We need a brushless AC servo motor with a tachometer and an incremental encoder, for builders of machine tools and handling robots. It drives feed axes directly, by belt, or through a gearbox that splashes oil at the shaft. They want 7.2 Nm continuously at any speed up to 2,000 rpm, and 25 Nm for 0.4 s, from an amplifier with a 300 V bus. It sits in still air of up to 40 °C, among chips and coolant, so IP65. A belt may pull with 1,000 N at the middle of the shaft end, and 300 N may push along the shaft. Plan on 3,000 a year.

The machines are fixed, so these sizes are too. Pilot 110 j6, 3.5 mm high. Four M10 bolts on a 165 mm circle, put in from behind the flange, and four M8 tapped holes on 130 mm for machines that bolt from their own side. Shaft end 24 k6 x 50, plain for clamping hubs, with an M8 centre hole. The power plug is MIL-C-5015 size 22 and faces the machine; both signal plugs are M23. The amplifier wants 3 V per 1,000 rpm and three rotor position signals 120 electrical degrees apart. The machine control wants 1,250 lines at 5 V. Fitters must be able to change the encoder without retiming the motor. The pocket is 155 mm wide and 500 mm deep behind the mounting face, with 140 mm above the shaft axis. Keep it under 22 kg.

We're motor builders, with our own winding room, presses and machine shop. Coils go in by hand, and our lathes hold a band of 0.023 mm at best on a diameter the size of that pilot.

---

**What the axis asks for**

At 2,000 rpm the shaft turns at 209 rad/s, so 7.2 Nm is 1.5 kW. Three cases size the motor. Continuous torque is a question of heat, peak torque one of current and magnets, and the belt loads shaft and bearings. The bolt pattern sets the frame: the bolts stand 58.3 mm from the axis both ways, and an M10 washer needs 10 mm more. A 140 mm square flange just covers that and fits the 155 mm pocket.

**Torque from ferrite**

The rotor has six poles of ferrite magnets in an 80 mm stator bore, over a stack 140 mm long. With an estimated 0.256 T in the gap when hot, 138 turns a phase and two phases carrying current, the torque constant is 2 x 138 x 0.256 x 0.139 x 0.08 = 0.785 Nm/A. So 7.2 Nm takes 9.2 A and 25 Nm takes 32 A.

Samarium-cobalt at 0.7 T would shorten the stack. But each 5 mm tooth gathers the flux of a 14 mm slot pitch, so it would reach 0.7 x 14 / 5 = 2.0 T and saturate. Wider teeth would then take room from the copper. The pocket has length to spare, so ferrite wins.

Cold magnets give 0.294 T, or 0.90 Nm/A, and induce 0.90 x 209 = 190 V at full speed. That leaves 110 V of the bus for resistance and inductance.

**Keeping 18 slots from cogging**

Eighteen slots give each phase one slot per pole, with full-pitch coils that are simple to insert by hand. The end turns lie in three tiers, one a phase. The price is cogging at every 20° slot pitch. Four rows of magnets, stepped by 5°, share out that pitch. One rotor sheet does it: it has two pairs of key notches, and is turned over for the last two rows.

A 42 g magnet pulls outward with 0.042 x 0.035 x 209² = 64 N. Glue and a 0.5 mm glass band hold it, the band at 3.5 MPa of the several hundred it bears, and 0.5 mm of running clearance remains.

**Getting heat out without a fan**

Copper loss at 7.2 Nm is estimated at 200 W. A fan would need its own supply and would have to live in coolant mist, in the 55 mm left behind the encoder. The housing is therefore the cooler. A cast housing 228 mm long would need 1° of draft, which is 4 mm a side. An extrusion has none, and its grooves come free.

Each panel has six grooves, 4 mm wide and deep, near its edges. There the metal is thick: 11.2 mm remains between groove and stator seat, against 9 mm at the panel's middle. They add about 0.04 m² of surface. The relieved corners leave 12.3 mm round each mounting bolt's axis, enough for a washer and a hexagon key.

The stator is glued in with epoxy, which also carries its heat. I estimate 142 °C in the winding at full torque and speed, with the machine taking part of the heat through the flange. A bimetal switch on each phase opens at 155 °C, though the wire is class H, for 180 °C.

**Shaft and bearings under the belt**

The front bearing is a 6206 and the rear a 6205, 230 mm apart. The belt acts 48 mm in front of the first, so that one carries 1,000 x 278.5 / 230.5 = 1,210 N. With the 300 N push its equivalent load is about 1.28 kN. For a rating of 19.5 kN this gives (19.5 / 1.28)³ million turns, nearly 30,000 h at 2,000 rpm.

The front bearing locates the shaft, so the shaft end stays put as the motor warms. At 87 °C the aluminium outgrows the steel by about 0.18 mm between the bearings, and the rear one floats against a wave washer to take it up.

At the 24 mm root of the shaft end, the belt bends with 18 MPa and peak torque twists with 9 MPa, about 24 MPa combined. The front circlip groove governs: 40 Nm on 28.6 mm is 17 MPa, or about 52 MPa with a notch factor of 3. C45 endures some 250 MPa.

**Two kinds of feedback, two housings**

The tachometer and position magnets sit on one steel hub, inside the rear shield. Flats on the hub align both rings. The tachometer stator and the board with its three Hall latches share one carrier, which is turned to time the motor and then clamped. The tachometer gives 2 x 162 turns x 0.44 T x 0.01 m x 0.02 m x 105 rad/s = 3.0 V per 1,000 rpm.

Putting the encoder on the same hub would save length, but changing it would then disturb the timing. So it is a bought unit with its own bearings, behind the cover, driven through a bellows coupling. An M16 plug in the cover gives access to the coupling's clamp screw.

**Shaping the pieces for 3,000 a year**

The volume pays for an extrusion die, for gravity dies and for progressive dies; the stator alone takes 840,000 sheets a year. Flange, rear shield, feedback cover and power block are cast in A356, with draft and about 1.5 mm of stock on most machined faces. Shaft, hub, discs, carrier, encoder ring and power base are turned. The bearing retainer and magnetic shield are laser-cut, since they are flat and need no tool.

Bearings, seals, magnets, encoder, coupling, receptacles and screws are bought.

**Leads, earth and sealing**

No wire runs outside. Three 1.5 mm² phase leads and two switch leads rise through a grommet into the power block. The earth lead has a full turn of slack, so it is the last to come taut. The power base stands bare on a bare milled seat and so earths the housing; a cone-point screw earths the stator.

O-rings seal the round joints and gaskets the receptacles. They are FKM at the hot housing joints, and so is the lip seal, whose open side faces the gearbox oil.

**Putting it together, and opening it again**

The stator is wound and varnished, and the housing slips over it, on epoxy cured at 150 °C. The rotor is built, banded and balanced, joined to the flange with its bearing, and guided in from the front. Rear shield and power connection follow, then the tachometer, which is timed while still open. Cover, ring and encoder close the rear.

To change the encoder, the fitter removes the plug, turns the shaft until a key reaches the clamp screw, slackens it and takes out three M4 screws. The tachometer stays untouched.

**Check against the brief**

- 7.2 Nm continuous: to be tested. The estimate leaves only 13 K in the winding.
- 25 Nm for 0.4 s: to be tested. The 32 A exceed the power pins' steady 23 A for that time, and the magnet edges see an estimated 275 kA/m of their 350.
- 2,000 rpm on 300 V: not shown yet. Of the 110 V left at continuous torque, resistance takes 200 W / 9.2 A = 22 V; the inductive drop has to be worked out, for peak torque too. Peak torque at that speed is to be tested.
- Belt pull and push: met, at 52 MPa of 250 and nearly 30,000 h of bearing fatigue life. Grease life at working heat is still to be calculated.
- Room: met for the motor itself, with 140 mm wide, 445 mm behind the face and 124 mm above the axis. Only 58 mm is left above the feedback receptacle, so its plug and cable bend must be checked, and an angled plug chosen if they don't fit.
- Mass: met by estimate, 19 kg of 22.
- Pilot 110 j6: met by gauging. The lathe's band of 0.023 mm gives +0.013/-0.010, and j6 ends at -0.009, so turning alone could miss it by 0.001 mm. The flange therefore keeps the limits of j6, +0.013/-0.009, with every pilot gauged and any smaller one scrapped, which costs a measurement per motor and now and then a flange.
- Shaft end, bolt patterns and plugs: met, with 24 k6 x 50 and M8, four 11 mm holes on 165 mm, four M8 on 130 mm, one size 22 and two M23.
- Speed signal: met when cold at 3 V per 1,000 rpm; about 2.7 % less at 87 °C. The buyer must say whether the amplifier accepts that; if not, the sensor board has to compensate for temperature, as a magnet set warm would give too much when cold.
- Position signals and 1,250 lines: met, with the latches 40° apart on three pole pairs.
- Encoder change without retiming: met.
- IP65: to be tested.
- 3,000 a year: the processes suit it; not costed.

Two weak spots remain. The M6 threads in the housing pass 1.5 mm under a cooling groove, so their screws are tightened with a torque wrench, to 6 Nm. That presses with about 6 / (0.2 x 0.006) = 5,000 N a screw, and four of them hold 4 x 5,000 x 0.15 x 0.071 = 213 Nm by friction, against the peak of 25 Nm. The sensor board's plugs are rated to 105 °C and the encoder to 100 °C, but the housing reaches an estimated 106 °C before the switches open. Unless measuring shows that they stay cooler, parts with higher ratings must replace them.

design.py (build123d, millimetres) builds the pieces and their assembly, and ends with product, the parts list, where each made piece names the folder of its shop programs. Its other words: bodies: what moves as one, the first standing still; joins: how the copies of a body hold; joints: a tree, each at 0 in the pose drawn; cables: drawn only; order: each copy with the way it comes from, and how far; show: about six seconds of the product at work; stands: false if it is held, hung or bolted down; mounted: what a wall, door or bench holds; part_of: the larger machine; carries: the load of its use; yearly: how many are made in a year; spec: the ratings, loads, sizes and flows of such a product; drives: what moves each axis; tolerances: datums, sizes and fits that matter, by piece. Part 1 of 3:

FILE: design.py
"""Flange-mounted brushless AC servo motor, frame 090 B, with tachometer and incremental encoder.

Round pieces are built about Z, with the shaft end toward +Z and the top of the motor toward +Y.
In the product the axis lies along x, and the mounting face is x = 0.
"""
import math
from functools import cache

from build123d import *


FRAME = 140
AXIS_HEIGHT = FRAME / 2
STOCK = 1.5  # on machined faces of castings
DRAFT, CORE_DRAFT = 1, 2
PITCH = {2.5: 0.45, 3: 0.5, 4: 0.7, 5: 0.8, 6: 1.0, 8: 1.25, 16: 1.5}
CLEARANCE_HOLE = {3: 3.4, 4: 4.5, 6: 6.6}
TAP_DRILL = {2.5: 2.05, 3: 2.5, 4: 3.3, 5: 4.2, 6: 5.0, 8: 6.8, 16: 14.5}
DRILL_POINT = 140
GLAND = {1.5: (1.15, 2.1), 2: (1.55, 2.7)}  # O-ring cord: depth and width of its groove, for 23 % squeeze and 75 % fill
SPIGOT_PLAY = 0.1
LEAD = 0.5  # lead-in chamfer

# Front flange: IEC 60072 pattern, pilot 110 j6, bolt circle 165
FLANGE_T, FLANGE_CORNER, FLANGE_SEAT_D, FLANGE_SEAT_H = 18, 12, 151, 2
PILOT_D, PILOT_H = 110, 3.5
PILOT_FIT = (-0.009, 0.013)  # ISO 286 j6; the lathe's band is 0.001 wider, so every pilot is gauged
MOUNT_CIRCLE, MOUNT_D = 165, 11
MOUNT_SEAT_D, MOUNT_SEAT_Z = 24, FLANGE_SEAT_H - FLANGE_T + 0.2  # spot faces to DIN 974 for M10 bolts with washers
JACK_MOUTH, RETAINER_MOUTH = 9, 5.5  # countersinks
JACK_CIRCLE, JACK_TAP = 130, (8, 11, 14)  # a tapped hole: thread, its depth, the drill's depth
RECESS_D, RECESS_DEPTH = 101, 7
SEAL_BOSS_D, SEAL_FACE = 57, -4
TIE_CIRCLE, TIE_THREAD, TIE_BORE_D, TIE_BORE_DEPTH = 142, 6, 14, 8
FRONT_TIES, REAR_TIES = (60, 120, 240, 300), (30, 150, 210, 330)
CORNERS = (45, 135, 225, 315)
FRONT_SPIGOT_D, REAR_SPIGOT_D, SPIGOT_L = 123, 120, 7
FLANGE_HUB_D, FLANGE_WEB_T, RIB_T, RIB_COUNT = 81, 6, 5, 6
RETAINER_CIRCLE, RETAINER_ANGLES = 70, (90, 210, 330)
RETAINER_D, RETAINER_BORE, RETAINER_T = 81, 54, 3

# Bearings and seal: bore, outside, width
FRONT_BEARING, FRONT_BEARING_X = (30, 62, 16), -15  # 6206, locating
REAR_BEARING = (25, 52, 15)  # 6205, floating
SEAL, SEAL_STOP_D, SEAL_PRESS, SEAL_RIBS = (30, 50, 7), 46, 0.25, 16
FRONT_CLIP, REAR_CLIP = (28.6, 1.5, 3.5), (23.9, 1.2, 3)  # DIN 471: groove, thickness, width
WAVE_ROOM, SHIM_T, WAVE_BORE = 2.5, 0.3, 43
RETAINER_X, RETAINER_NIP = FRONT_BEARING_X - FRONT_BEARING[2], 0.15  # the hub ends short, so that the retainer clamps the outer ring
FLANGE_HUB_X = RETAINER_X + RETAINER_NIP

# Housing
HOUSING_L, PANEL_W, RELIEF_R = 228, 92, 12
GROOVE_FIRST, GROOVE_PITCH, GROOVE_COUNT, GROOVE_W, GROOVE_DEPTH = 30, 6, 3, 4, 4
EXTRUDED_BORE = 118
TIE_TAP, BASE_TAP = (TIE_THREAD, 17, 21), (4, 8.2, 9.6)
BASE_SEAT_W, BASE_SEAT_DEPTH = 43, 0.3  # milled and left bare, to earth the housing through the power base
HOUSING_X = -FLANGE_T - HOUSING_L
PLATE_X, PLATE_Y, PLATE_L, PLATE_W, PLATE_T, PLATE_PINS = -68.5, -6, 76, 40, 0.5, 70
PIN_D, PIN_L, PIN_HOLE_DEPTH, PLATE_HOLE_D = 2, 5, 6, 2.5

# Stator: 18 slots, 6 poles, star connected, six coils of 23 turns a phase; 58 mm2 of copper fill 49 % of a slot
SHEET_T, STACK_L, STACK_X = 0.5, 140, -198
SHEETS = round(STACK_L / SHEET_T)
STATOR_D, STATOR_BORE = 122, 80
BOND_PLAY = 0.1  # round the stacks, for their epoxy
SLOTS, POLES = 18, 6
SLOT = dict(bore=STATOR_BORE, mouth=3, lip=1, shoulder=2.5, depth=15, tooth=5, corner=3)
NOTCH_D, NOTCH_ANGLES = 3, (90, 210, 330)  # stacking notches
CORE_SCREW_X, CORE_SCREW_D, CORE_SCREW_L, CORE_SCREW_TIP = -90, 5, 8, 1.25  # under the rating plate; its point bites into the top notch and earths the stack
# Bare copper keeps 3 mm from earthed metal, through air or along a surface (IEC 60664-1); where it is nearer, aramid lies between
LINER_T, LINER_CUFF, LINER_SLIT, WEDGE_T = 0.25, 3, 1, 1
TIER_START, TIER_H, TIER_PITCH = 4, 8, 8.5  # end turns, pressed to size in a forming die
RISER_R, RISER_W, TURN_R = (44.2, 51), 14.5, (51.4, 58)
SLEEVE_T, SLEEVE_L = 0.5, 30  # round the end turns
PHASE_ANGLE = {"U": 90, "V": 50, "W": 130}  # middle of each phase's first coil
SWITCH_ANGLES, SWITCH_SIZE = {"U": 180, "V": 140, "W": 160}, (6.5, 12, 3.5)  # one on a rear coil end of each phase
SPLICE_ANGLE, SPLICE_SIZE = 232, (5.6, 14, 5)

# Rotor
CORE_D, CORE_BORE, DISC_PRESS, CORE_SHEET_T = 63, 36, 0.08, 1
KEY_W, KEY_H, KEY_L, KEYWAY_DEPTH, KEY_NOTCH_DEPTH = 10, 8, 140, 5, 3.3  # DIN 6885 A
KEY_ANGLES = (90, 270)  # two keys, which balance each other
CORE_SHEETS = round(STACK_L / CORE_SHEET_T)
CORE_RIB_W, CORE_RIB_H = 2, 1  # ribs that locate the magnets
MAGNET_T, MAGNET_EDGE_T, MAGNET_CROWN, MAGNET_ROWS, STAGGER = 7.5, 5.5, 30, 4, 5  # the edges meet 275 kA/m at peak current
ROW_PITCH, MAGNET_END_PLAY = STACK_L / MAGNET_ROWS, 0.3  # for glue, and for the scatter of magnets (0.1 each) and stack (0.5)
MAGNET_L = ROW_PITCH - MAGNET_END_PLAY
BAND_T, GLUE = 0.5, 0.05
DISC_D, DISC_T, WEIGHT_CIRCLE, WEIGHT_D, WEIGHT_HOLES = 76, 6, 54, 4, 12

# Shaft: end 24 k6 x 50 to DIN 748, centre hole DIN 332-D M8
END_D, END_L, END_CHAMFER = 24, 50, 1.5
CENTRE_TAP, CENTRE_MOUTH, CENTRE_BORE, CENTRE_BORE_L = (8, 19, 25), 12.2, 8.4, 6
CENTRE_CONE_L = (CENTRE_MOUTH - CENTRE_BORE) / 2 / math.tan(math.radians(30))
JOURNAL_PRESS = 0.01  # over nominal: k5 at the bearings, k6 at the end
JOURNAL_FIT, END_FIT = (0.002, 0.011), (0.002, 0.015)  # ISO 286 k5 and k6
SHOULDER_D, COLLAR_D, COLLAR_L, REAR_SHOULDER_D = 35.5, 42, 6, 31
NECK_D, HUB_SEAT_D, TAIL_D = 20, 15, 10
NECK_X, HUB_X, TAIL_X, SHAFT_END_X = -265, -274, -330, -368
FLAT_X, FLAT_L, FLAT_DEPTH = -318.5, 8, 0.5

# Rear shield, from the housing's rear face
SHIELD_PLATE_T, SHIELD_D, SHIELD_L, SHIELD_STEP_Z, SHIELD_STEP = 6, 126.6, 62, -40, 0.4
TIE_BOSS_D, TIE_BOSS_H = 13, 2
SIDE_BOSS_ROOT_W, SIDE_BOSS_TIP_W, SIDE_BOSS_L = 13, 6, 8  # behind the middle of each side panel
PRY_ANGLES, PRY_R, PRY_W, PRY_CUTTER, PRY_DEPTH = (90, 270), 59.2, 14, 6, 2.5  # to lever the cover off, outside its O-ring
SHIELD_BORE, SHIELD_HUB_D, SHIELD_POCKET_Z, SHIELD_WEB_Z = 112, 64, -14, -21
SHELF_D, SHELF_Z, SHIELD_HOLE_D = 90, -24, 38
COVER_SPIGOT_D, COVER_SPIGOT_L = 118, 6
COVER_SCREW_CIRCLE, COVER_BOSS_D, SHIELD_HUB_Z = 104, 10, 1
COVER_TAP, CLAMP_TAP, SIGNAL_TAP = (4, 12, 14.5), (3, 7.4, 8.4), (2.5, 4.6, 5.4)
PAD_ANGLES, PAD_W, PAD_CAST_R, PAD_FACE_R, PAD_END_Z, BLIND_PAD_END_Z = (110, 70), 30, 65.5, 63, -55, -49
SIGNAL_Z, SIGNAL_FLANGE, SIGNAL_HOLES, SIGNAL_PORT_D, SIGNAL_FLANGE_T = -40.5, 26, 19.8, 19, 2  # M23 flange receptacle, holes on a 28 circle
SIGNAL_THREAD_D, SIGNAL_FLATS = 22.9, 21  # M23 x 1 - 6g
GASKET_T, GASKET_SQUEEZE = 0.6, 0.1

# Feedback cover with encoder adapter, from its front rim
COVER_X = HOUSING_X - SHIELD_L
COVER_D, COVER_BACK_D, COVER_L, COVER_WALL = 123, 120.6, 37, 5
ADAPTER_ROOT_D, ADAPTER_D, ADAPTER_END = 90.6, 88.4, 79
COVER_BAND_L, ADAPTER_BAND_L, BAND_STEP = 5, 3, 0.4
RING_NOTCH_ANGLES, RING_NOTCH_W, RING_NOTCH_L, RING_NOTCH_R = (102, 282), 4, 2.5, 40.5  # to lever the ring off
ADAPTER_RIBS, ADAPTER_RIB_T, ADAPTER_RIB_D = 12, 3.4, 106
ADAPTER_FLANGE_T, RING_SPIGOT_D, RING_SPIGOT_L, RING_TAP = 13, 58, 6, (4, 8.5, 10.5)
PLUG_ANGLE, PLUG_Z, PLUG_SEAT_R, PLUG_SEAT_D, PLUG_THREAD, PLUG_L = 165, -56, 42.2, 20, 16, 7
PLUG_PAD_R, PLUG_PAD_W, PLUG_GASKET_T, PLUG_SQUEEZE = 35, 24, 1, 0.2
SPOT_FACE_D, SPOT_FACE_DEPTH, SEAL_WASHER = 9, 1, (4.2, 7.9, 1)  # the cover screws stand inside the O-ring, so each has a DIN 7603 washer

# Encoder ring and encoder
RING_X, RING_D, RING_T = COVER_X - ADAPTER_END, 90, 7
RING_SCREW_CIRCLE, RING_BORE, COUNTERSINK_D = 76, 44, 9.2
ENCODER_X = RING_X - RING_T
ENCODER_L, ENCODER_D, ENCODER_BACK_D, ENCODER_RIB_D = 51, 66, 61, 82
ENCODER_SPIGOT_D, ENCODER_SPIGOT_L, ENCODER_ROOM_D = 50, 3, 54
ENCODER_SCREW_CIRCLE, ENCODER_SCREW_ANGLES, ENCODER_SEAT_Z = 66, (22, 158, 270), -18.5
ENCODER_RIB_ANGLES = (180, 195, 210, 225, 240, 300, 315, 330, 345, 360)
ENCODER_PAD_R, ENCODER_PAD_W, ENCODER_SOCKET_Z = 31, 28, -36.5
COUPLING_X, COUPLING_D, COUPLING_L, COUPLING_HUB_L = -359.5, 20, 30, 9

# Tachometer and rotor position sensor
CARRIER_X = HOUSING_X + SHELF_Z
CARRIER_D, CARRIER_L, CARRIER_SPIGOT_D, CARRIER_SPIGOT_L, CARRIER_BORE = 74, 30, 66, 2.5, 59
CLAMP_CIRCLE, CLAMP_ANGLES, CLAMP_D, CLAMP_STEP, CLAMP_T = 80, (90, 210, 330), 10, 3, 2.5
CLAMP_NIP = 0.15  # the rim, held to 0.05, is thicker than the clamps' step: each toe presses with 590 N of its screw's 1000
CARRIER_RIM_T, CARRIER_GROOVE_W, CARRIER_GROOVE_D = CLAMP_STEP + CLAMP_NIP, 5, 68
TACHO_D, TACHO_BORE, TACHO_L, TACHO_X, TACHO_SHEET_T = 62, 40, 12, -291, 0.5
TACHO_SHEETS = round(TACHO_L / TACHO_SHEET_T)
TACHO_SLOT = dict(bore=TACHO_BORE, mouth=1.6, lip=0.8, shoulder=1.8, depth=7.5, tooth=3, corner=2.4)
TACHO_LINER_T, TACHO_CUFF = 0.15, 1
# Both magnet rings have a pole edge on a flat of the hub, in line with the motor's; a dowel sets the tachometer's teeth under the Hall latches.
# So the tachometer is in phase with the latches within 5 electrical degrees, and turning the carrier times both to the motor.
HUB_FLAT, DOWEL_ANGLE, DOWEL_D, DOWEL_L, DOWEL_REACH = 1, 270, 2, 6, 1
TACHO_RING_D, TACHO_RING_BORE, TACHO_RING_L = 39, 31, 10
SENSOR_RING_BORE, SENSOR_RING_L, SHIELD_DISC_T = 27, 6, 1
HUB_FLANGE_D, HUB_FLANGE_L, HUB_STEP_L, HUB_TAIL_L, HUB_TAIL_D, HUB_L, HUB_BORE_LEAD = 35, 6, 25, 33, 26, 49, 0.8
BOARD_D, BOARD_BORE, BOARD_T, SPACER_L = 75, 28, 1.6, 7  # a key passes the board to the clamp screws
BOARD_SCREW_CIRCLE, BOARD_SCREW_ANGLES, BOARD_HOLE_D, BOARD_TAP = 68, (90, 210, 330), 3.2, (3, 9, 11)
BOARD_X = CARRIER_X - CARRIER_L - SPACER_L
HALL_CIRCLE, HALL_ANGLES = 35, (230, 270, 310)  # 120 electrical degrees apart and 30 from the slots
SOCKET_PIN_R, SOCKET_PITCH, SOCKET_W, SOCKET_H, PLUG_H, PLUG_GRIP = 28.5, 2.5, 4.9, 6, 7.7, 0.04  # Molex Mini-SPOX
SOCKET_R = SOCKET_PIN_R - 0.65  # the body stands off its row of pins
SOCKETS = {"signal": (10, 30), "tacho": (4, 150)}  # poles, angle on the board

# Power connection: MIL-C-5015 box receptacle, shell size 22
BLOCK_X, BLOCK_W, BLOCK_H, BLOCK_FRONT, BLOCK_PAD_BACK, BLOCK_DRAFT = -220, 42, 45.5, 25, 18, 1.5
BASE_T, BASE_CORNER, BASE_HOLES = 6.5, 4, 32
POCKET_X, POCKET_W, POCKET_H, POCKET_DEPTH, SCREW_RELIEF = 10, 7, 25, 5.5, 4.5
BASE_PILOT_D, BASE_PILOT_L, BASE_SEAL_D, BASE_BORE = 24, 2.9, 29.4, 13
BASE_COLLAR_D, BASE_COLLAR_L, LOCK_Z, EARTH_R = 32, 10.8, 5, 10.5  # the collar ends under the receptacle's barrel
BLOCK_ROOM_D, BLOCK_PASSAGE_D, BLOCK_ROOF_T, BLOCK_STOCK = 29, 26, 4, 1.6
POWER_REAR_D, POWER_REAR_L, BLOCK_PORT_D, BLOCK_PORT_L, BLOCK_PORT_WALL = 31.75, 11, 32.2, 12.5, 1.8  # rear barrel of an MS3102 size 22, and its port
EARTH_TAP, LOCK_TAP, POWER_TAP, BASE_MOUTH = (4, 8.5, 10.5), (4, 6.3, 7.4), (2.5, 5.7, 6.4), 2
LUG_T, LOCK_WASHER, GROMMET_BORE = 0.8, (4.3, 7, 0.5), 11.4
POWER_Z, POWER_FLANGE, POWER_HOLES, POWER_FLANGE_T, POWER_SHELL_D, POWER_SHELL_L = 27, 41.3, 31.75, 2.5, 34.9, 19


# ---------------------------------------------------------------- sketches and cutters

def polar(radius, angle):
    return radius * math.cos(math.radians(angle)), radius * math.sin(math.radians(angle))


def on_circle(diameter, angles, z=0):
    return [(*polar(diameter / 2, angle), z) for angle in angles]


def on_square(side):
    return [(x * side / 2, y * side / 2) for x, y in ((1, 1), (-1, 1), (-1, -1), (1, -1))]


def turned_by(points, angle):
    c, s = polar(1, angle)
    return [(x * c - y * s, x * s + y * c, *radius) for x, y, *radius in points]


def lean(depth, angle=DRAFT):
    return depth * math.tan(math.radians(angle))


def outline(points, plane=Plane.XY):
    """A closed sketch through corners (x, y); a third number rounds that corner."""
    if sum(a[0] * b[1] - a[1] * b[0] for a, b in zip(points, [*points[1:], points[0]])) < 0:
        points = points[::-1]
    with BuildSketch(plane) as sketch:
        Polygon(*[point[:2] for point in points], align=None)
        for radius in sorted({point[2] for point in points if len(point) > 2}):
            corners = [Vector(point[:2]) for point in points if point[2:] == (radius,)]
            fillet([v for v in sketch.vertices() if any((Vector(v) - c).length < 1e-5 for c in corners)], radius)
    return sketch.sketch


def half_section(points):
    """Corners (radius, z) of a round piece, to revolve about Z."""
    return outline(points, Plane.XZ)


def ring_section(bore, outside, z0, z1, edge=0):
    a, b = bore / 2, outside / 2
    if not edge:
        return half_section([(a, z0), (b, z0), (b, z1), (a, z1)])
    return half_section([(a + edge, z0), (b - edge, z0), (b, z0 + edge), (b, z1 - edge), (b - edge, z1), (a + edge, z1), (a, z1 - edge), (a, z0 + edge)])


def gland_section(bore, z, cord):
    """The groove of an O-ring that seals in this bore, with its middle at z."""
    depth, width = GLAND[cord]
    return ring_section(bore - 2 * depth, bore + 1, z - width / 2, z + width / 2)


def radial(angle, radius, z):
    """The plane that looks outward at this place on a round piece; its x runs along the axis."""
    return Plane((*polar(radius, angle), z), x_dir=(0, 0, 1), z_dir=(*polar(1, angle), 0))


def point_length(diameter):
    return diameter / 2 / math.tan(math.radians(DRILL_POINT / 2))


@cache
def drilled(diameter, depth):
    """What a drill takes away below z = 0."""
    with BuildPart() as cutter:
        revolve(half_section([(0, 0), (diameter / 2, 0), (diameter / 2, -depth), (0, -depth - point_length(diameter))]), Axis.Z)
    return cutter.part


@cache
def tapped(thread, depth, drill_depth):
    """A blind tapped hole below z = 0, with the thread at its major diameter."""
    with BuildPart() as cutter:
        add(drilled(TAP_DRILL[thread], drill_depth))
        Cylinder(thread / 2, depth, align=HANGING)
    return cutter.part


def countersunk(mouth):
    """What a 90 degree countersink takes away below z = 0."""
    with BuildPart() as cutter:
        Cone(0, mouth / 2, mouth / 2, align=HANGING)
    return cutter.part


STANDING, HANGING = (Align.CENTER, Align.CENTER, Align.MIN), (Align.CENTER, Align.CENTER, Align.MAX)


@cache
def rib_pocket(inner_d, outer_d, depth):
    """The cored room between two ribs, from its mouth at z = 0 down."""
    half = 180 / RIB_COUNT
    with BuildPart() as pocket:
        with BuildSketch() as mouth:
            Circle(outer_d / 2)
            Circle(inner_d / 2, mode=Mode.SUBTRACT)
            apex = RIB_T / 2 / math.sin(math.radians(half))
            x, y = polar(outer_d, half)
            Polygon((apex, 0), (apex + x, -y), (apex + x, y), align=None, mode=Mode.INTERSECT)
            fillet(mouth.vertices(), 4)
        extrude(amount=-depth, taper=CORE_DRAFT)
        fillet(pocket.edges().group_by(Axis.Z)[0], 2.5)
    return pocket.part


# ---------------------------------------------------------------- front flange

FLANGE_WAIST = FRONT_BEARING_X - STOCK
FLANGE_GLAND_Z = -FLANGE_T - SPIGOT_L / 2
SEAL_FLOOR = SEAL_FACE - SEAL[2]
# Turned contours (radius, z), each from its free end inward
FLANGE_SPIGOT = [((FRONT_SPIGOT_D - SPIGOT_PLAY) / 2 - LEAD, -FLANGE_T - SPIGOT_L), ((FRONT_SPIGOT_D - SPIGOT_PLAY) / 2, -FLANGE_T - SPIGOT_L + LEAD),
                 ((FRONT_SPIGOT_D - SPIGOT_PLAY) / 2, -FLANGE_T), (FLANGE_SEAT_D / 2, -FLANGE_T), (FLANGE_SEAT_D / 2, FLANGE_SEAT_H - FLANGE_T), (100, FLANGE_SEAT_H - FLANGE_T)]
FLANGE_BEARING_SEAT = [(FRONT_BEARING[1] / 2 + LEAD, FLANGE_HUB_X), (FRONT_BEARING[1] / 2, FLANGE_HUB_X + LEAD), (FRONT_BEARING[1] / 2, FRONT_BEARING_X),
                       (FRONT_BEARING[1] / 2 - 4, FRONT_BEARING_X), (FRONT_BEARING[1] / 2 - 4, FRONT_BEARING_X + 1), (SEAL_STOP_D / 2, FRONT_BEARING_X + 1), (SEAL_STOP_D / 2, SEAL_FLOOR)]
FLANGE_PILOT = [(PILOT_D / 2 - LEAD, PILOT_H), (PILOT_D / 2, PILOT_H - LEAD), (PILOT_D / 2, 0), (100, 0)]
FLANGE_SEAL_SEAT = [(SEAL[1] / 2 + 1, SEAL_FACE), (SEAL[1] / 2, SEAL_FACE - 1), (SEAL[1] / 2, SEAL_FLOOR), (SEAL_STOP_D / 2, SEAL_FLOOR)]


@cache
def flange_casting():
    spigot_r, spigot_z, rib_z = FRONT_SPIGOT_D / 2 + STOCK, -FLANGE_T - SPIGOT_L - STOCK, -FLANGE_T - 5
    hub_r, hub_z, seat_r, hole_r = FLANGE_HUB_D / 2, FLANGE_HUB_X - STOCK, FRONT_BEARING[1] / 2 - STOCK, SEAL_STOP_D / 2 - STOCK
    with BuildPart() as casting:
        with BuildSketch(Plane.XY.offset(STOCK)):
            RectangleRounded(FRAME, FRAME, FLANGE_CORNER)
        extrude(amount=-FLANGE_T - 2 * STOCK, taper=DRAFT)
        Cylinder(PILOT_D / 2, 4 * FLANGE_T, mode=Mode.SUBTRACT)
        revolve(half_section([
            (hole_r, FLANGE_WAIST), (hole_r + 0.5, SEAL_FACE + STOCK), (SEAL_BOSS_D / 2 - 0.4, SEAL_FACE + STOCK), (SEAL_BOSS_D / 2 + 0.8, -RECESS_DEPTH, 1.5),
            (RECESS_D / 2 - 1, -RECESS_DEPTH, 3), (RECESS_D / 2 + 0.1, PILOT_H + STOCK), (PILOT_D / 2 + STOCK, PILOT_H + STOCK), (PILOT_D / 2 + STOCK + 0.3, STOCK, 1.5),
            (spigot_r + 3, STOCK), (spigot_r + 3, -FLANGE_T - STOCK), (spigot_r + 0.3, -FLANGE_T - STOCK, 1.5), (spigot_r, spigot_z), (spigot_r - 7, spigot_z), (spigot_r - 7.3, rib_z),
            (hub_r + 0.4, rib_z), (hub_r, hub_z), (seat_r, hub_z), (seat_r - 0.6, FLANGE_WAIST, 2)]), Axis.Z)
        with Locations(Plane((0, 0, rib_z), x_dir=(1, 0, 0), z_dir=(0, 0, -1))), PolarLocations(0, RIB_COUNT):
            add(rib_pocket(FLANGE_HUB_D + 2, FRONT_SPIGOT_D - 13, -rib_z - RECESS_DEPTH - FLANGE_WEB_T), mode=Mode.SUBTRACT)
    return casting.part


def make_front_flange():
    with BuildPart() as flange:
        add(flange_casting())
        for contour in (
            [(50, FLANGE_SPIGOT[0][1]), *FLANGE_SPIGOT, (100, -40), (50, -40)],
            [(45, FLANGE_HUB_X), *FLANGE_BEARING_SEAT, (0, SEAL_FLOOR), (0, -40), (45, -40)],
            [(45, PILOT_H), *FLANGE_PILOT, (100, 10), (45, 10)],
            [(35, SEAL_FACE), *FLANGE_SEAL_SEAT, (0, SEAL_FLOOR), (0, 10), (35, 10)],
        ):
            revolve(half_section(contour), Axis.Z, mode=Mode.SUBTRACT)
        revolve(gland_section(FRONT_SPIGOT_D, FLANGE_GLAND_Z, 2), Axis.Z, mode=Mode.SUBTRACT)
        with Locations(*on_circle(MOUNT_CIRCLE, CORNERS)):
            Hole(MOUNT_D / 2)
        with Locations(*on_circle(MOUNT_CIRCLE, CORNERS, MOUNT_SEAT_Z)):
            Cylinder(MOUNT_SEAT_D / 2, 2 * FLANGE_SEAT_H, align=HANGING, mode=Mode.SUBTRACT)
        with Locations(*on_circle(JACK_CIRCLE, CORNERS)):
            add(tapped(*JACK_TAP), mode=Mode.SUBTRACT)
            add(countersunk(JACK_MOUTH), mode=Mode.SUBTRACT)
        with Locations(*on_circle(TIE_CIRCLE, FRONT_TIES + REAR_TIES)):
            Cylinder(TIE_BORE_D / 2, TIE_BORE_DEPTH, align=HANGING, mode=Mode.SUBTRACT)
        with Locations(*on_circle(TIE_CIRCLE, FRONT_TIES)):
            Hole(CLEARANCE_HOLE[TIE_THREAD] / 2)
        with Locations(*on_circle(RETAINER_CIRCLE, RETAINER_ANGLES, -RECESS_DEPTH)):
            Hole(4 / 2)
            add(countersunk(RETAINER_MOUTH), mode=Mode.SUBTRACT)
    return flange.part


def make_bearing_retainer():
    with BuildPart() as retainer:
        with BuildSketch():
            Circle(RETAINER_D / 2)
            Circle(RETAINER_BORE / 2, mode=Mode.SUBTRACT)
            with Locations(*on_circle(RETAINER_CIRCLE, RETAINER_ANGLES)):
                Circle(CLEARANCE_HOLE[4] / 2, mode=Mode.SUBTRACT)
        extrude(amount=RETAINER_T)
    return retainer.part


# ---------------------------------------------------------------- housing, from its rear face

def cross_corners(grooves=True):
    """Four panels with relieved corners, counterclockwise from the top right; with or without the cooling grooves."""
    top, side, edge = FRAME / 2, PANEL_W / 2, 0.6 if grooves else 1.5
    middles = [GROOVE_FIRST + k * GROOVE_PITCH for k in range(GROOVE_COUNT)] if grooves else []
    quarter = [(side, side, RELIEF_R), (side, top, edge)]
    for x in sorted(middles + [-x for x in middles], reverse=True):
        a, b = x + GROOVE_W / 2, x - GROOVE_W / 2
        quarter += [(a, top, edge), (a, top - GROOVE_DEPTH, 1.5), (b, top - GROOVE_DEPTH, 1.5), (b, top, edge)]
    quarter.append((-side, top, edge))
    return [corner for k in range(4) for corner in turned_by(quarter, 90 * k)]


STATOR_SEAT = STACK_X - HOUSING_X
HOUSING_BORE = [(FRONT_SPIGOT_D / 2 + 0.6, HOUSING_L), (FRONT_SPIGOT_D / 2, HOUSING_L - 1.5), (FRONT_SPIGOT_D / 2, STATOR_SEAT + STACK_L + 4),
                (STATOR_D / 2, STATOR_SEAT + STACK_L + 2), (STATOR_D / 2, STATOR_SEAT), (REAR_SPIGOT_D / 2, STATOR_SEAT), (REAR_SPIGOT_D / 2, 1.5), (REAR_SPIGOT_D / 2 + 0.6, 0)]
BASE_PLANE = radial(90, FRAME / 2 - BASE_SEAT_DEPTH, BLOCK_X - HOUSING_X)
CORE_SCREW_PLANE = radial(NOTCH_ANGLES[0], FRAME / 2, CORE_SCREW_X - HOUSING_X)
PIN_PLACES = [(PLATE_Y, PLATE_X - HOUSING_X + side * PLATE_PINS / 2) for side in (-1, 1)]


def make_housing():
    with BuildPart() as housing:
        extrude(outline(cross_corners()), HOUSING_L)
        revolve(half_section([(0, HOUSING_L), *HOUSING_BORE, (0, 0)]), Axis.Z, mode=Mode.SUBTRACT)
        with Locations(*on_circle(TIE_CIRCLE, FRONT_TIES, HOUSING_L), *[Location(p, (180, 0, 0)) for p in on_circle(TIE_CIRCLE, REAR_TIES)]):
            add(tapped(*TIE_TAP), mode=Mode.SUBTRACT)
        with BuildSketch(BASE_PLANE):
            RectangleRounded(BASE_SEAT_W, BASE_SEAT_W, BASE_CORNER)
        extrude(amount=1, mode=Mode.SUBTRACT)
        with Locations(BASE_PLANE):  # lead exit, its seal and the screws of the base
            Cylinder(BASE_PILOT_D / 2, 15, align=HANGING, mode=Mode.SUBTRACT)
            Cylinder(BASE_SEAL_D / 2, GLAND[2][0], align=HANGING, mode=Mode.SUBTRACT)
            with Locations(*on_square(BASE_HOLES)):
                add(tapped(*BASE_TAP), mode=Mode.SUBTRACT)
        with Locations(*[Location((x, FRAME / 2, z), (-90, 0, 0)) for x, z in PIN_PLACES]):
            add(drilled(PIN_D, PIN_HOLE_DEPTH), mode=Mode.SUBTRACT)
        with Locations(CORE_SCREW_PLANE):
            Cylinder(CORE_SCREW_D / 2, 15, align=HANGING, mode=Mode.SUBTRACT)
    return housing.part


def make_rating_plate():
    with BuildPart() as plate:
        with BuildSketch():
            RectangleRounded(PLATE_L, PLATE_W, 1)
            with GridLocations(PLATE_PINS, 0, 2, 1):
                Circle(PLATE_HOLE_D / 2, mode=Mode.SUBTRACT)
        extrude(amount=PLATE_T)
    return plate.part


# ---------------------------------------------------------------- stator

def slot_half_width(slot, radius):
    half = math.radians(180 / SLOTS)
    return radius * math.tan(half) - slot["tooth"] / 2 / math.cos(half)


def slot_corners(slot):
    """A half-closed slot on +X between parallel teeth."""
    r = slot["bore"] / 2
    neck, bottom = r + slot["shoulder"], r + slot["depth"]
    side = [(r - 1, slot["mouth"] / 2), (r + slot["lip"], slot["mouth"] / 2), (neck, slot_half_width(slot, neck), 0.5), (bottom, slot_half_width(slot, bottom), slot["corner"])]
    return [(x, -y, *radius) for x, y, *radius in side] + side[::-1]


def slot_filling(slot, start, inset):
    """The slot's room from the radius start to its bottom, inset from the iron."""
    bottom = slot["bore"] / 2 + slot["depth"] - inset
    across = inset / math.cos(math.radians(180 / SLOTS))
    a, b = slot_half_width(slot, start) - across, slot_half_width(slot, bottom) - across
    return [(start, -a), (bottom, -b, slot["corner"] - inset), (bottom, b, slot["corner"] - inset), (start, a)]


def make_stator_sheet():
    with BuildPart() as sheet:
        with BuildSketch():
            Circle((STATOR_D - BOND_PLAY) / 2)
            Circle(STATOR_BORE / 2, mode=Mode.SUBTRACT)
            with PolarLocations(0, SLOTS):
                add(outline(slot_corners(SLOT)), mode=Mode.SUBTRACT)
            with Locations(*on_circle(STATOR_D, NOTCH_ANGLES)):
                Circle(NOTCH_D / 2, mode=Mode.SUBTRACT)
        extrude(amount=SHEET_T)
    return sheet.part


WEDGE_R = STATOR_BORE / 2 + SLOT["shoulder"] + 0.4
LINER_R = WEDGE_R + WEDGE_T


def make_slot_liner():
    """Its edges are folded over the wires, under the wedge."""
    with BuildPart() as liner:
        with BuildSketch(Plane.XY.offset(-LINER_CUFF)):
            add(outline(slot_filling(SLOT, LINER_R, 0.02)))
            add(outline(slot_filling(SLOT, LINER_R + LINER_T, 0.02 + LINER_T)), mode=Mode.SUBTRACT)
            with Locations((LINER_R, 0)):
                Rectangle(1, LINER_SLIT, mode=Mode.SUBTRACT)
        extrude(amount=STACK_L + 2 * LINER_CUFF)
    return liner.part


def make_slot_wedge():
    inset = 0.02 / math.cos(math.radians(180 / SLOTS))
    side = [(r, slot_half_width(SLOT, r) - inset) for r in (WEDGE_R, LINER_R)]
    with BuildPart() as wedge:
        extrude(outline([(x, -y) for x, y in side] + side[::-1], Plane.XY.offset(-LINER_CUFF)), STACK_L + 2 * LINER_CUFF)
    return wedge.part


def phase_winding(tier):
    """Six full-pitch coils in series, which share their slots in pairs."""
    with BuildPart() as phase:
        with BuildSketch(Plane.XY.offset(-LINER_CUFF - 0.5)):
            with PolarLocations(0, POLES, 180 / POLES):
                add(outline(slot_filling(SLOT, LINER_R + LINER_T + 0.02, 0.04 + LINER_T)))
        extrude(amount=STACK_L + 2 * LINER_CUFF + 1)
        with Locations((0, 0, STACK_L), Rotation(180, 0, 0)):
            add(end_turns(TIER_START + tier * TIER_PITCH))
    return phase.part


@cache
def end_turns(reach):
    """Each slot's wires rise, bend outward and part both ways into a ring, which lies outside the risers of the higher tiers."""
    (inner, outer), top = TURN_R, reach + TIER_H
    with BuildPart() as riser:
        with BuildSketch(Plane.XY.offset(LINER_CUFF + 0.2)):
            with Locations((sum(RISER_R) / 2, 0)):
                RectangleRounded(RISER_R[1] - RISER_R[0], RISER_W, 2)
        extrude(amount=top - LINER_CUFF - 0.4)
        fillet(riser.edges().group_by(Axis.Z)[-1], 1.5)
        with BuildSketch(radial(0, sum(RISER_R) / 2, reach + TIER_H / 2)):
            RectangleRounded(TIER_H - 0.8, RISER_W - 0.5, 2)
        extrude(amount=(inner + outer - sum(RISER_R)) / 2)
    with BuildPart() as turns:
        revolve(half_section([(inner, reach, 2), (outer, reach, 2), (outer, top, 2), (inner, top, 2)]), Axis.Z)
        with PolarLocations(0, POLES, 180 / POLES):
            add(riser.part)
    return turns.part


def make_winding_u():
    return phase_winding(0)


def make_winding_v():
    return phase_winding(1)


def make_winding_w():
    return phase_winding(2)


def make_winding_sleeve():
    return plain_ring(2 * TURN_R[1], 2 * (TURN_R[1] + SLEEVE_T), SLEEVE_L)


def make_temperature_switch():
    with BuildPart() as switch:
        Box(*SWITCH_SIZE, align=STANDING)
        fillet(switch.edges().filter_by(Axis.Y), 1)
    return switch.part


def make_star_splice():
    """Crimped over the ends of the three phases, and open toward -Y."""
    with BuildPart() as splice:
        Box(*SPLICE_SIZE, align=STANDING)
        fillet(splice.edges().filter_by(Axis.Y), 2)
        with BuildSketch(Plane.XZ.offset(SPLICE_SIZE[1] / 2)):
            with Locations((0, SPLICE_SIZE[2] / 2)):
                SlotOverall(4.8, 3.4)
        extrude(amount=-4, mode=Mode.SUBTRACT)
    return splice.part


# ---------------------------------------------------------------- rotor

CORE_SEAT_R = (CORE_BORE + DISC_PRESS) / 2
END_R, FRONT_JOURNAL_R, REAR_JOURNAL_R = [(d + JOURNAL_PRESS) / 2 for d in (END_D, FRONT_BEARING[0], REAR_BEARING[0])]
COLLAR_X = STACK_X - DISC_T
REAR_CLIP_X = HOUSING_X - REAR_BEARING[2]
SHAFT_FRONT = [(END_R - END_CHAMFER, END_L), (END_R, END_L - END_CHAMFER), (END_R, 0, 1), (FRONT_JOURNAL_R - 1, 0), (FRONT_JOURNAL_R, -2.5),
               (FRONT_JOURNAL_R, RETAINER_X), (SHOULDER_D / 2 - 0.3, RETAINER_X), (SHOULDER_D / 2, RETAINER_X - 0.3), (SHOULDER_D / 2, STACK_X + STACK_L + DISC_T + 3),
               (CORE_SEAT_R, STACK_X + STACK_L + DISC_T + 1), (CORE_SEAT_R, COLLAR_X), (COLLAR_D / 2 - LEAD, COLLAR_X), (COLLAR_D / 2, COLLAR_X - LEAD)]
SHAFT_REAR = [(TAIL_D / 2 - LEAD, SHAFT_END_X), (TAIL_D / 2, SHAFT_END_X + LEAD), (TAIL_D / 2, TAIL_X, 1), (HUB_SEAT_D / 2 - LEAD, TAIL_X), (HUB_SEAT_D / 2 - 0.015, TAIL_X + 1),
              (HUB_SEAT_D / 2 - 0.015, HUB_X), (NECK_D / 2 - 0.3, HUB_X), (NECK_D / 2, HUB_X + 0.3), (NECK_D / 2, NECK_X, 1), (REAR_JOURNAL_R - LEAD, NECK_X), (REAR_JOURNAL_R, NECK_X + 1),
              (REAR_JOURNAL_R, HOUSING_X), (REAR_SHOULDER_D / 2 - 0.3, HOUSING_X), (REAR_SHOULDER_D / 2, HOUSING_X + 0.3), (REAR_SHOULDER_D / 2, COLLAR_X - COLLAR_L, 2),
              (COLLAR_D / 2 - LEAD, COLLAR_X - COLLAR_L), (COLLAR_D / 2, COLLAR_X - COLLAR_L + LEAD)]
KEY_PLANES = [radial(angle, CORE_BORE / 2 - KEYWAY_DEPTH, STACK_X + STACK_L / 2) for angle in KEY_ANGLES]
CLIP_GROOVES = [(FRONT_CLIP[0], FRONT_BEARING_X, FRONT_BEARING_X + FRONT_CLIP[1] + 0.1), (REAR_CLIP[0], REAR_CLIP_X - REAR_CLIP[1] - 0.1, REAR_CLIP_X)]


def make_shaft():
    with BuildPart() as shaft:
        revolve(half_section([(0, END_L), *SHAFT_FRONT, *SHAFT_REAR[::-1], (0, SHAFT_END_X)]), Axis.Z)
        for groove_d, z0, z1 in CLIP_GROOVES:
            revolve(ring_section(groove_d, FRONT_BEARING[0] + 1, z0, z1), Axis.Z, mode=Mode.SUBTRACT)
        with Locations((0, 0, END_L)):
            add(tapped(*CENTRE_TAP), mode=Mode.SUBTRACT)
            add(drilled(CENTRE_BORE, CENTRE_BORE_L), mode=Mode.SUBTRACT)
            Cone(CENTRE_BORE / 2, CENTRE_MOUTH / 2, CENTRE_CONE_L, align=HANGING, mode=Mode.SUBTRACT)
        with Locations(radial(90, HUB_SEAT_D / 2 - FLAT_DEPTH, FLAT_X)):
            Box(FLAT_L, HUB_SEAT_D, 2, align=STANDING, mode=Mode.SUBTRACT)
        for plane in KEY_PLANES:
            with BuildSketch(plane):
                SlotOverall(KEY_L, KEY_W)
            extrude(amount=KEY_H, mode=Mode.SUBTRACT)
    return shaft.part


def make_rotor_key():
    with BuildPart() as key:
        with BuildSketch():
            SlotOverall(KEY_L - 0.1, KEY_W)
        extrude(amount=KEY_H)
        chamfer(key.edges().group_by(Axis.Z)[0] + key.edges().group_by(Axis.Z)[-1], 0.4)
    return key.part


def row_angle(row):
    return STAGGER * (row - (MAGNET_ROWS - 1) / 2)


def key_notch_corners():
    half, top = (KEY_W + BOND_PLAY) / 2, CORE_BORE / 2 + KEY_NOTCH_DEPTH
    return [(CORE_BORE / 2 - 3, -half), (top, -half, 0.5), (top, half, 0.5), (CORE_BORE / 2 - 3, half)]


# The first two rows of magnets sit on the keys each by its own pair of notches, which gives the row its stagger; for the other two the sheets are turned over.
KEY_NOTCH_ANGLES = [angle + row * 360 / POLES - row_angle(row) for angle in KEY_ANGLES for row in range(MAGNET_ROWS // 2)]


def make_rotor_sheet():
    with BuildPart() as sheet:
        with BuildSketch():
            Circle(CORE_D / 2)
            with PolarLocations(CORE_D / 2, POLES, 180 / POLES):
                RectangleRounded(2 * CORE_RIB_H, CORE_RIB_W, 0.3)
            Circle(CORE_SEAT_R + BOND_PLAY / 2, mode=Mode.SUBTRACT)
            for angle in KEY_NOTCH_ANGLES:
                add(outline(turned_by(key_notch_corners(), angle)), mode=Mode.SUBTRACT)
        extrude(amount=CORE_SHEET_T)
    return sheet.part


def make_magnet():
    """A ferrite arc, round with the band in its middle and crowned toward its edges."""
    inner, outer = CORE_D / 2 + GLUE, CORE_D / 2 + MAGNET_T
    edge = 180 / POLES - math.degrees(math.asin((CORE_RIB_W / 2 + 0.1) / inner))
    with BuildPart() as magnet:
        with BuildSketch():
            with BuildLine():
                ThreePointArc(polar(inner, -edge), (inner, 0), polar(inner, edge))
                crown = ThreePointArc(polar(outer, -MAGNET_CROWN / 2), (outer, 0), polar(outer, MAGNET_CROWN / 2))
                for side, end in ((-1, 0), (1, 1)):
                    TangentArc(crown @ end, polar(inner + MAGNET_EDGE_T, side * edge), tangent=(crown % end) * side)
                    Line(polar(inner + MAGNET_EDGE_T, side * edge), polar(inner, side * edge))
            make_face()
        extrude(amount=MAGNET_L)
    return magnet.part


def make_rotor_band():
    with BuildPart() as band:
        revolve(ring_section(CORE_D + 2 * MAGNET_T, CORE_D + 2 * (MAGNET_T + BAND_T), 0, STACK_L), Axis.Z)
    return band.part


def make_balance_disc():
    """Its holes take the pins with which each rotor is balanced to G2.5, up to 120 g mm in the two discs."""
    with BuildPart() as disc:
        revolve(ring_section(CORE_BORE, DISC_D, 0, DISC_T, LEAD), Axis.Z)
        with PolarLocations(WEIGHT_CIRCLE / 2, WEIGHT_HOLES):
            Hole(WEIGHT_D / 2)
    return disc.part


# ---------------------------------------------------------------- rear shield, from the housing's rear face

SHIELD_END = -SHIELD_L - COVER_SPIGOT_L
SHIELD_SEAT_FLOOR = -REAR_BEARING[2] - WAVE_ROOM - SHIM_T
SHIELD_WAIST = SHIELD_SEAT_FLOOR + STOCK
SHIELD_GLANDS = [(REAR_SPIGOT_D, SPIGOT_L / 2, 2), (COVER_SPIGOT_D, -SHIELD_L - COVER_SPIGOT_L / 2, 1.5)]
SHIELD_SPIGOT = [((REAR_SPIGOT_D - SPIGOT_PLAY) / 2 - LEAD, SPIGOT_L), ((REAR_SPIGOT_D - SPIGOT_PLAY) / 2, SPIGOT_L - LEAD), ((REAR_SPIGOT_D - SPIGOT_PLAY) / 2, 0), (90, 0)]
SHIELD_BEARING_SEAT = [(REAR_BEARING[1] / 2 + 0.8, SHIELD_HUB_Z), (REAR_BEARING[1] / 2 + 0.01, 0), (REAR_BEARING[1] / 2 + 0.01, SHIELD_SEAT_FLOOR), (SHIELD_HOLE_D / 2, SHIELD_SEAT_FLOOR), (SHIELD_HOLE_D / 2, SHELF_Z)]
SHIELD_RIM = [((COVER_SPIGOT_D - SPIGOT_PLAY) / 2 - LEAD, SHIELD_END), ((COVER_SPIGOT_D - SPIGOT_PLAY) / 2, SHIELD_END + LEAD), ((COVER_SPIGOT_D - SPIGOT_PLAY) / 2, -SHIELD_L),
              (COVER_D / 2 - 0.4, -SHIELD_L), (COVER_D / 2 - 0.4, -SHIELD_L + 2), (COVER_D / 2 + 1.6, -SHIELD_L + 4)]
SHIELD_SHELF = [(SHELF_D / 2, SHELF_Z), (CARRIER_SPIGOT_D / 2 + LEAD, SHELF_Z), (CARRIER_SPIGOT_D / 2, SHELF_Z + LEAD), (CARRIER_SPIGOT_D / 2, SHIELD_WEB_Z), (SHIELD_HOLE_D / 2, SHIELD_WEB_Z)]
SIGNAL_PLANE = radial(PAD_ANGLES[0], PAD_FACE_R, SIGNAL_Z)
PAD_MILLED_Z = SIGNAL_Z + SIGNAL_FLANGE / 2 + 1.5


def boss_roots(edges):
    """Where the flanks of the screw bosses meet the wall."""
    return [edge for edge in edges if edge.bounding_box().size.Z > 15 and math.hypot(edge.center().X, edge.center().Y) > COVER_SCREW_CIRCLE / 2 + 2]

@cache
def shield_casting():
    plate_z, end_z, spigot_r, hub_r = -SHIELD_PLATE_T, SHIELD_END - STOCK, REAR_SPIGOT_D / 2 + STOCK, SHIELD_HUB_D / 2
    root_r, seat_r, hole_r = SHIELD_D / 2, REAR_BEARING[1] / 2 - STOCK, SHIELD_HOLE_D / 2 - STOCK
    step_r = root_r - lean(plate_z - SHIELD_STEP_Z)
    with BuildPart() as room:
        revolve(half_section([
            (0, end_z), (SHIELD_BORE / 2, end_z), (SHIELD_BORE / 2 - lean(SHIELD_WEB_Z - end_z, 1.5), SHIELD_WEB_Z, 3), (SHELF_D / 2, SHIELD_WEB_Z, 2), (SHELF_D / 2 - 0.8, SHELF_Z - STOCK),
            (CARRIER_SPIGOT_D / 2 - STOCK, SHELF_Z - STOCK), (CARRIER_SPIGOT_D / 2 - STOCK - 0.3, SHIELD_WEB_Z - STOCK, 1.5), (hole_r + 0.3, SHIELD_WEB_Z - STOCK), (hole_r, SHIELD_WAIST), (0, SHIELD_WAIST)]), Axis.Z)
        with BuildSketch(Plane.XY.offset(end_z)):
            with PolarLocations(COVER_SCREW_CIRCLE / 2 + 3, 4, CORNERS[0]):
                SlotOverall(COVER_BOSS_D + 6, COVER_BOSS_D)
        extrude(amount=SHIELD_WEB_Z - end_z + 0.5, taper=-1.5, mode=Mode.SUBTRACT)
        fillet(boss_roots(room.edges(Select.LAST)), 1.5)
    with BuildPart() as side_boss:
        for z, width in ((plate_z, SIDE_BOSS_ROOT_W), (plate_z - SIDE_BOSS_L, SIDE_BOSS_TIP_W)):
            with BuildSketch(Plane.XY.offset(z)):
                with Locations((FRAME / 2 - 0.1 - lean(STOCK - z), 0)):
                    RectangleRounded(10, width, 1, align=(Align.MAX, Align.CENTER))
        loft()
    with BuildPart() as casting:
        extrude(outline(cross_corners(grooves=False), Plane.XY.offset(STOCK)), plate_z - STOCK, taper=DRAFT)
        revolve(half_section([
            (0, -1), (root_r + 2, -1), (root_r + 2, plate_z), (root_r, plate_z, 1.5), (step_r, SHIELD_STEP_Z), (step_r - SHIELD_STEP, SHIELD_STEP_Z - SHIELD_STEP),
            (step_r - SHIELD_STEP - lean(SHIELD_STEP_Z + SHIELD_L), -SHIELD_L - STOCK), (COVER_SPIGOT_D / 2 + STOCK + 0.3, -SHIELD_L - STOCK), (COVER_SPIGOT_D / 2 + STOCK, end_z), (0, end_z)]), Axis.Z)
        revolve(half_section([(spigot_r - 7.3, 0), (spigot_r - 7, SPIGOT_L + STOCK), (spigot_r, SPIGOT_L + STOCK), (spigot_r + 0.3, STOCK, 1.5), (spigot_r + 3, STOCK), (spigot_r + 3, 0)]), Axis.Z)
        revolve(half_section([(0, 0), (hub_r, 0), (hub_r - 0.2, SHIELD_HUB_Z + STOCK), (0, SHIELD_HUB_Z + STOCK)]), Axis.Z)
        for angle, pad_end in zip(PAD_ANGLES, (PAD_END_Z, BLIND_PAD_END_Z)):  # pads for the feedback receptacle and, left blind, for a second one
            with BuildSketch(Plane.XY.offset(plate_z)):
                with Locations(Location((*polar(PAD_CAST_R - 7, angle), 0), angle)):
                    RectangleRounded(14, PAD_W, 1.5)
            extrude(amount=pad_end - plate_z, taper=DRAFT)
        with PolarLocations(0, 2):
            add(side_boss.part)
        with BuildSketch(Plane.XY.offset(plate_z)):
            with Locations(*on_circle(TIE_CIRCLE, REAR_TIES)):
                Circle(TIE_BOSS_D / 2)
        extrude(amount=-TIE_BOSS_H - 1, taper=5)
        add(room.part, mode=Mode.SUBTRACT)
        revolve(half_section([(0, SHIELD_WAIST), (seat_r - 0.7, SHIELD_WAIST, 2), (seat_r, SHIELD_HUB_Z + STOCK), (0, SHIELD_HUB_Z + STOCK)]), Axis.Z, mode=Mode.SUBTRACT)
        with Locations((0, 0, STOCK)), PolarLocations(0, RIB_COUNT):
            add(rib_pocket(SHIELD_HUB_D + 1, REAR_SPIGOT_D - 13, STOCK - SHIELD_POCKET_Z), mode=Mode.SUBTRACT)
    return casting.part


def make_rear_shield():
    with BuildPart() as shield:
        add(shield_casting())
        for contour in (
            [(50, SPIGOT_L), *SHIELD_SPIGOT, (90, 12), (50, 12)],
            [(35, SHIELD_HUB_Z), *SHIELD_BEARING_SEAT, (0, SHELF_Z), (0, 12), (35, 12)],
            [(40, SHIELD_END), *SHIELD_RIM, (70, SHIELD_RIM[-1][1]), (70, -80), (40, -80)],
            [*SHIELD_SHELF, (0, SHIELD_WEB_Z), (0, -80), (SHELF_D / 2, -80)],
        ):
            revolve(half_section(contour), Axis.Z, mode=Mode.SUBTRACT)
        for gland in SHIELD_GLANDS:
            revolve(gland_section(*gland), Axis.Z, mode=Mode.SUBTRACT)
        with Locations(*on_circle(TIE_CIRCLE, REAR_TIES, -SHIELD_PLATE_T - TIE_BOSS_H)):
            Cylinder(TIE_BOSS_D / 2, 2, align=HANGING, mode=Mode.SUBTRACT)
            Hole(CLEARANCE_HOLE[TIE_THREAD] / 2)
        with Locations(*[Location(p, (180, 0, 0)) for p in on_circle(COVER_SCREW_CIRCLE, CORNERS, SHIELD_END)]):
            add(tapped(*COVER_TAP), mode=Mode.SUBTRACT)
        with Locations(*[Location(p, (180, 0, 0)) for p in on_circle(CLAMP_CIRCLE, CLAMP_ANGLES, SHELF_Z)]):
            add(tapped(*CLAMP_TAP), mode=Mode.SUBTRACT)
        with BuildSketch(Plane.XY.offset(PRY_DEPTH - SHIELD_L)):
            with Locations(*on_circle(2 * PRY_R + PRY_CUTTER, PRY_ANGLES)):
                SlotOverall(PRY_W, PRY_CUTTER)
        extrude(amount=-PRY_DEPTH - 1, mode=Mode.SUBTRACT)
        with Locations(SIGNAL_PLANE):
            with Locations((PAD_MILLED_Z - SIGNAL_Z, 0)):
                Box(SIGNAL_FLANGE + 8, PAD_W + 4, 5, align=(Align.MAX, Align.CENTER, Align.MIN), mode=Mode.SUBTRACT)
            Cylinder(SIGNAL_PORT_D / 2, 12, align=HANGING, mode=Mode.SUBTRACT)
            with Locations(*on_square(SIGNAL_HOLES)):
                add(tapped(*SIGNAL_TAP), mode=Mode.SUBTRACT)
    return shield.part


# ---------------------------------------------------------------- feedback cover and encoder ring

COVER_WAIST = -ADAPTER_END + ADAPTER_FLANGE_T
COVER_RECESS = [(COVER_SPIGOT_D / 2 + 0.4, 0), (COVER_SPIGOT_D / 2, -1), (COVER_SPIGOT_D / 2, -COVER_SPIGOT_L - 0.2), (44, -COVER_SPIGOT_L - 0.2)]
ADAPTER_BORE = [(RING_SPIGOT_D / 2 + 0.4, -ADAPTER_END), (RING_SPIGOT_D / 2, -ADAPTER_END + 1), (RING_SPIGOT_D / 2, COVER_WAIST + 1)]
PLUG_PLANE = radial(PLUG_ANGLE, PLUG_SEAT_R, PLUG_Z)


def end_band(diameter, end, length):
    """The step down to the band at the end of a drafted wall."""
    radius = diameter / 2 + lean(length)
    return [(radius + BAND_STEP, end + length + BAND_STEP), (radius, end + length)]


@cache
def cover_casting():
    end_z, inside_z, hole_r = -ADAPTER_END - STOCK, COVER_WALL - COVER_L, RING_SPIGOT_D / 2 - STOCK
    with BuildPart() as room:
        revolve(half_section([
            (0, STOCK), (COVER_D / 2 - 4.2, STOCK), (COVER_BACK_D / 2 - 4.2, inside_z, 3), (ADAPTER_ROOT_D / 2 - 5.3, inside_z, 3),
            (ADAPTER_D / 2 - 5.4, COVER_WAIST, 3), (hole_r - 0.5, COVER_WAIST), (hole_r, end_z), (0, end_z)]), Axis.Z)
        with BuildSketch(Plane.XY.offset(-COVER_SPIGOT_L + STOCK)):
            with PolarLocations(COVER_SCREW_CIRCLE / 2 + 3, 4, CORNERS[0]):
                SlotOverall(COVER_BOSS_D + 6, COVER_BOSS_D)
        extrude(amount=inside_z + COVER_SPIGOT_L - STOCK - 0.5, taper=-CORE_DRAFT, mode=Mode.SUBTRACT)
        fillet(boss_roots(room.edges(Select.LAST)), 2)
        with BuildSketch(Plane.XY.offset(COVER_WAIST - 0.5)):  # pad for the plug's thread
            with Locations(Location((*polar(PLUG_PAD_R + 5, PLUG_ANGLE), 0), PLUG_ANGLE)):
                Rectangle(10, PLUG_PAD_W + 12)
        extrude(amount=PLUG_Z + PLUG_PAD_W / 2 - COVER_WAIST, taper=CORE_DRAFT, mode=Mode.SUBTRACT)
    with BuildPart() as rib:
        root, tip = (ADAPTER_RIB_D / 2, -COVER_L + 1, ADAPTER_RIB_T), (ADAPTER_D / 2 + 0.3, ADAPTER_BAND_L + 1 - ADAPTER_END, ADAPTER_RIB_T - 1.6)
        for top, z, thickness in (root, tip):
            with BuildSketch(Plane.XY.offset(z)) as section:
                with Locations((top, 0)):
                    Rectangle(top - ADAPTER_D / 2 + 3, thickness, align=(Align.MAX, Align.CENTER))
                fillet(section.vertices().group_by(Axis.X)[-1], 0.8)
        loft()
    with BuildPart() as casting:
        revolve(half_section([
            (0, STOCK), (COVER_D / 2, STOCK), *end_band(COVER_BACK_D, -COVER_L, COVER_BAND_L), (COVER_BACK_D / 2, -COVER_L, 2),
            (ADAPTER_ROOT_D / 2, -COVER_L, 1.5), *end_band(ADAPTER_D, end_z, ADAPTER_BAND_L + STOCK), (ADAPTER_D / 2, end_z), (0, end_z)]), Axis.Z)
        with PolarLocations(0, ADAPTER_RIBS):
            add(rib.part)
        add(room.part, mode=Mode.SUBTRACT)
    return casting.part


def make_feedback_cover():
    with BuildPart() as cover:
        add(cover_casting())
        for contour in (
            [(70, 0), *COVER_RECESS, (44, 5), (70, 5)],
            [(50, -ADAPTER_END), *ADAPTER_BORE, (0, COVER_WAIST + 1), (0, -90), (50, -90)],
        ):
            revolve(half_section(contour), Axis.Z, mode=Mode.SUBTRACT)
        with Locations(*on_circle(COVER_SCREW_CIRCLE, CORNERS, SPOT_FACE_DEPTH - COVER_L)):
            Cylinder(SPOT_FACE_D / 2, 5, align=HANGING, mode=Mode.SUBTRACT)
            Hole(CLEARANCE_HOLE[4] / 2)
        with Locations(*[Location(p, (180, 0, 0)) for p in on_circle(RING_SCREW_CIRCLE, CORNERS, -ADAPTER_END)]):
            add(tapped(*RING_TAP), mode=Mode.SUBTRACT)
        with BuildSketch(Plane.XY.offset(-ADAPTER_END)):
            with Locations(*[Location((*polar(RING_NOTCH_R + 5, angle), 0), angle) for angle in RING_NOTCH_ANGLES]):
                SlotOverall(10, RING_NOTCH_W)
        extrude(amount=RING_NOTCH_L, mode=Mode.SUBTRACT)
        with Locations(PLUG_PLANE):
            Cylinder(PLUG_SEAT_D / 2, 12, align=STANDING, mode=Mode.SUBTRACT)
            Cylinder(PLUG_THREAD / 2, 9, align=HANGING, mode=Mode.SUBTRACT)
    return cover.part


RING_SPIGOT_R = (RING_SPIGOT_D - SPIGOT_PLAY) / 2
RING_OUTSIDE = [(RING_SPIGOT_R - LEAD, RING_SPIGOT_L), (RING_SPIGOT_R, RING_SPIGOT_L - LEAD), (RING_SPIGOT_R, 0), (RING_D / 2 - LEAD, 0), (RING_D / 2, -LEAD), (RING_D / 2, LEAD - RING_T), (RING_D / 2 - LEAD, -RING_T)]
RING_INSIDE = [(ENCODER_SPIGOT_D / 2 + LEAD, -RING_T), (ENCODER_SPIGOT_D / 2, LEAD - RING_T), (ENCODER_SPIGOT_D / 2, ENCODER_SPIGOT_L + 1 - RING_T), (RING_BORE / 2, ENCODER_SPIGOT_L + 1 - RING_T), (RING_BORE / 2, RING_SPIGOT_L)]


def make_encoder_ring():
    with BuildPart() as ring:
        revolve(half_section(RING_OUTSIDE + RING_INSIDE), Axis.Z)
        revolve(gland_section(RING_SPIGOT_D, RING_SPIGOT_L / 2, 1.5), Axis.Z, mode=Mode.SUBTRACT)
        with Locations(*[Location(p, (180, 0, 0)) for p in on_circle(RING_SCREW_CIRCLE, CORNERS, -RING_T)]):
            CounterSinkHole(CLEARANCE_HOLE[4] / 2, COUNTERSINK_D / 2, counter_sink_angle=90)
        with Locations(*on_circle(ENCODER_SCREW_CIRCLE, ENCODER_SCREW_ANGLES)):
            Hole(4 / 2)
    return ring.part


# ---------------------------------------------------------------- tachometer and rotor position sensor

CARRIER_SEAT_Z = TACHO_X + TACHO_L - CARRIER_X
CARRIER_OUTSIDE = [((CARRIER_SPIGOT_D - SPIGOT_PLAY) / 2 - LEAD, CARRIER_SPIGOT_L), ((CARRIER_SPIGOT_D - SPIGOT_PLAY) / 2, CARRIER_SPIGOT_L - LEAD), ((CARRIER_SPIGOT_D - SPIGOT_PLAY) / 2, 0),
                   (CARRIER_D / 2 - 0.3, 0), (CARRIER_D / 2, -0.3), (CARRIER_D / 2, 0.3 - CARRIER_L), (CARRIER_D / 2 - 0.3, -CARRIER_L)]
CARRIER_INSIDE = [(TACHO_D / 2 + GLUE + 0.4, -CARRIER_L), (TACHO_D / 2 + GLUE, 0.4 - CARRIER_L), (TACHO_D / 2 + GLUE, CARRIER_SEAT_Z), (CARRIER_BORE / 2, CARRIER_SEAT_Z), (CARRIER_BORE / 2, CARRIER_SPIGOT_L)]
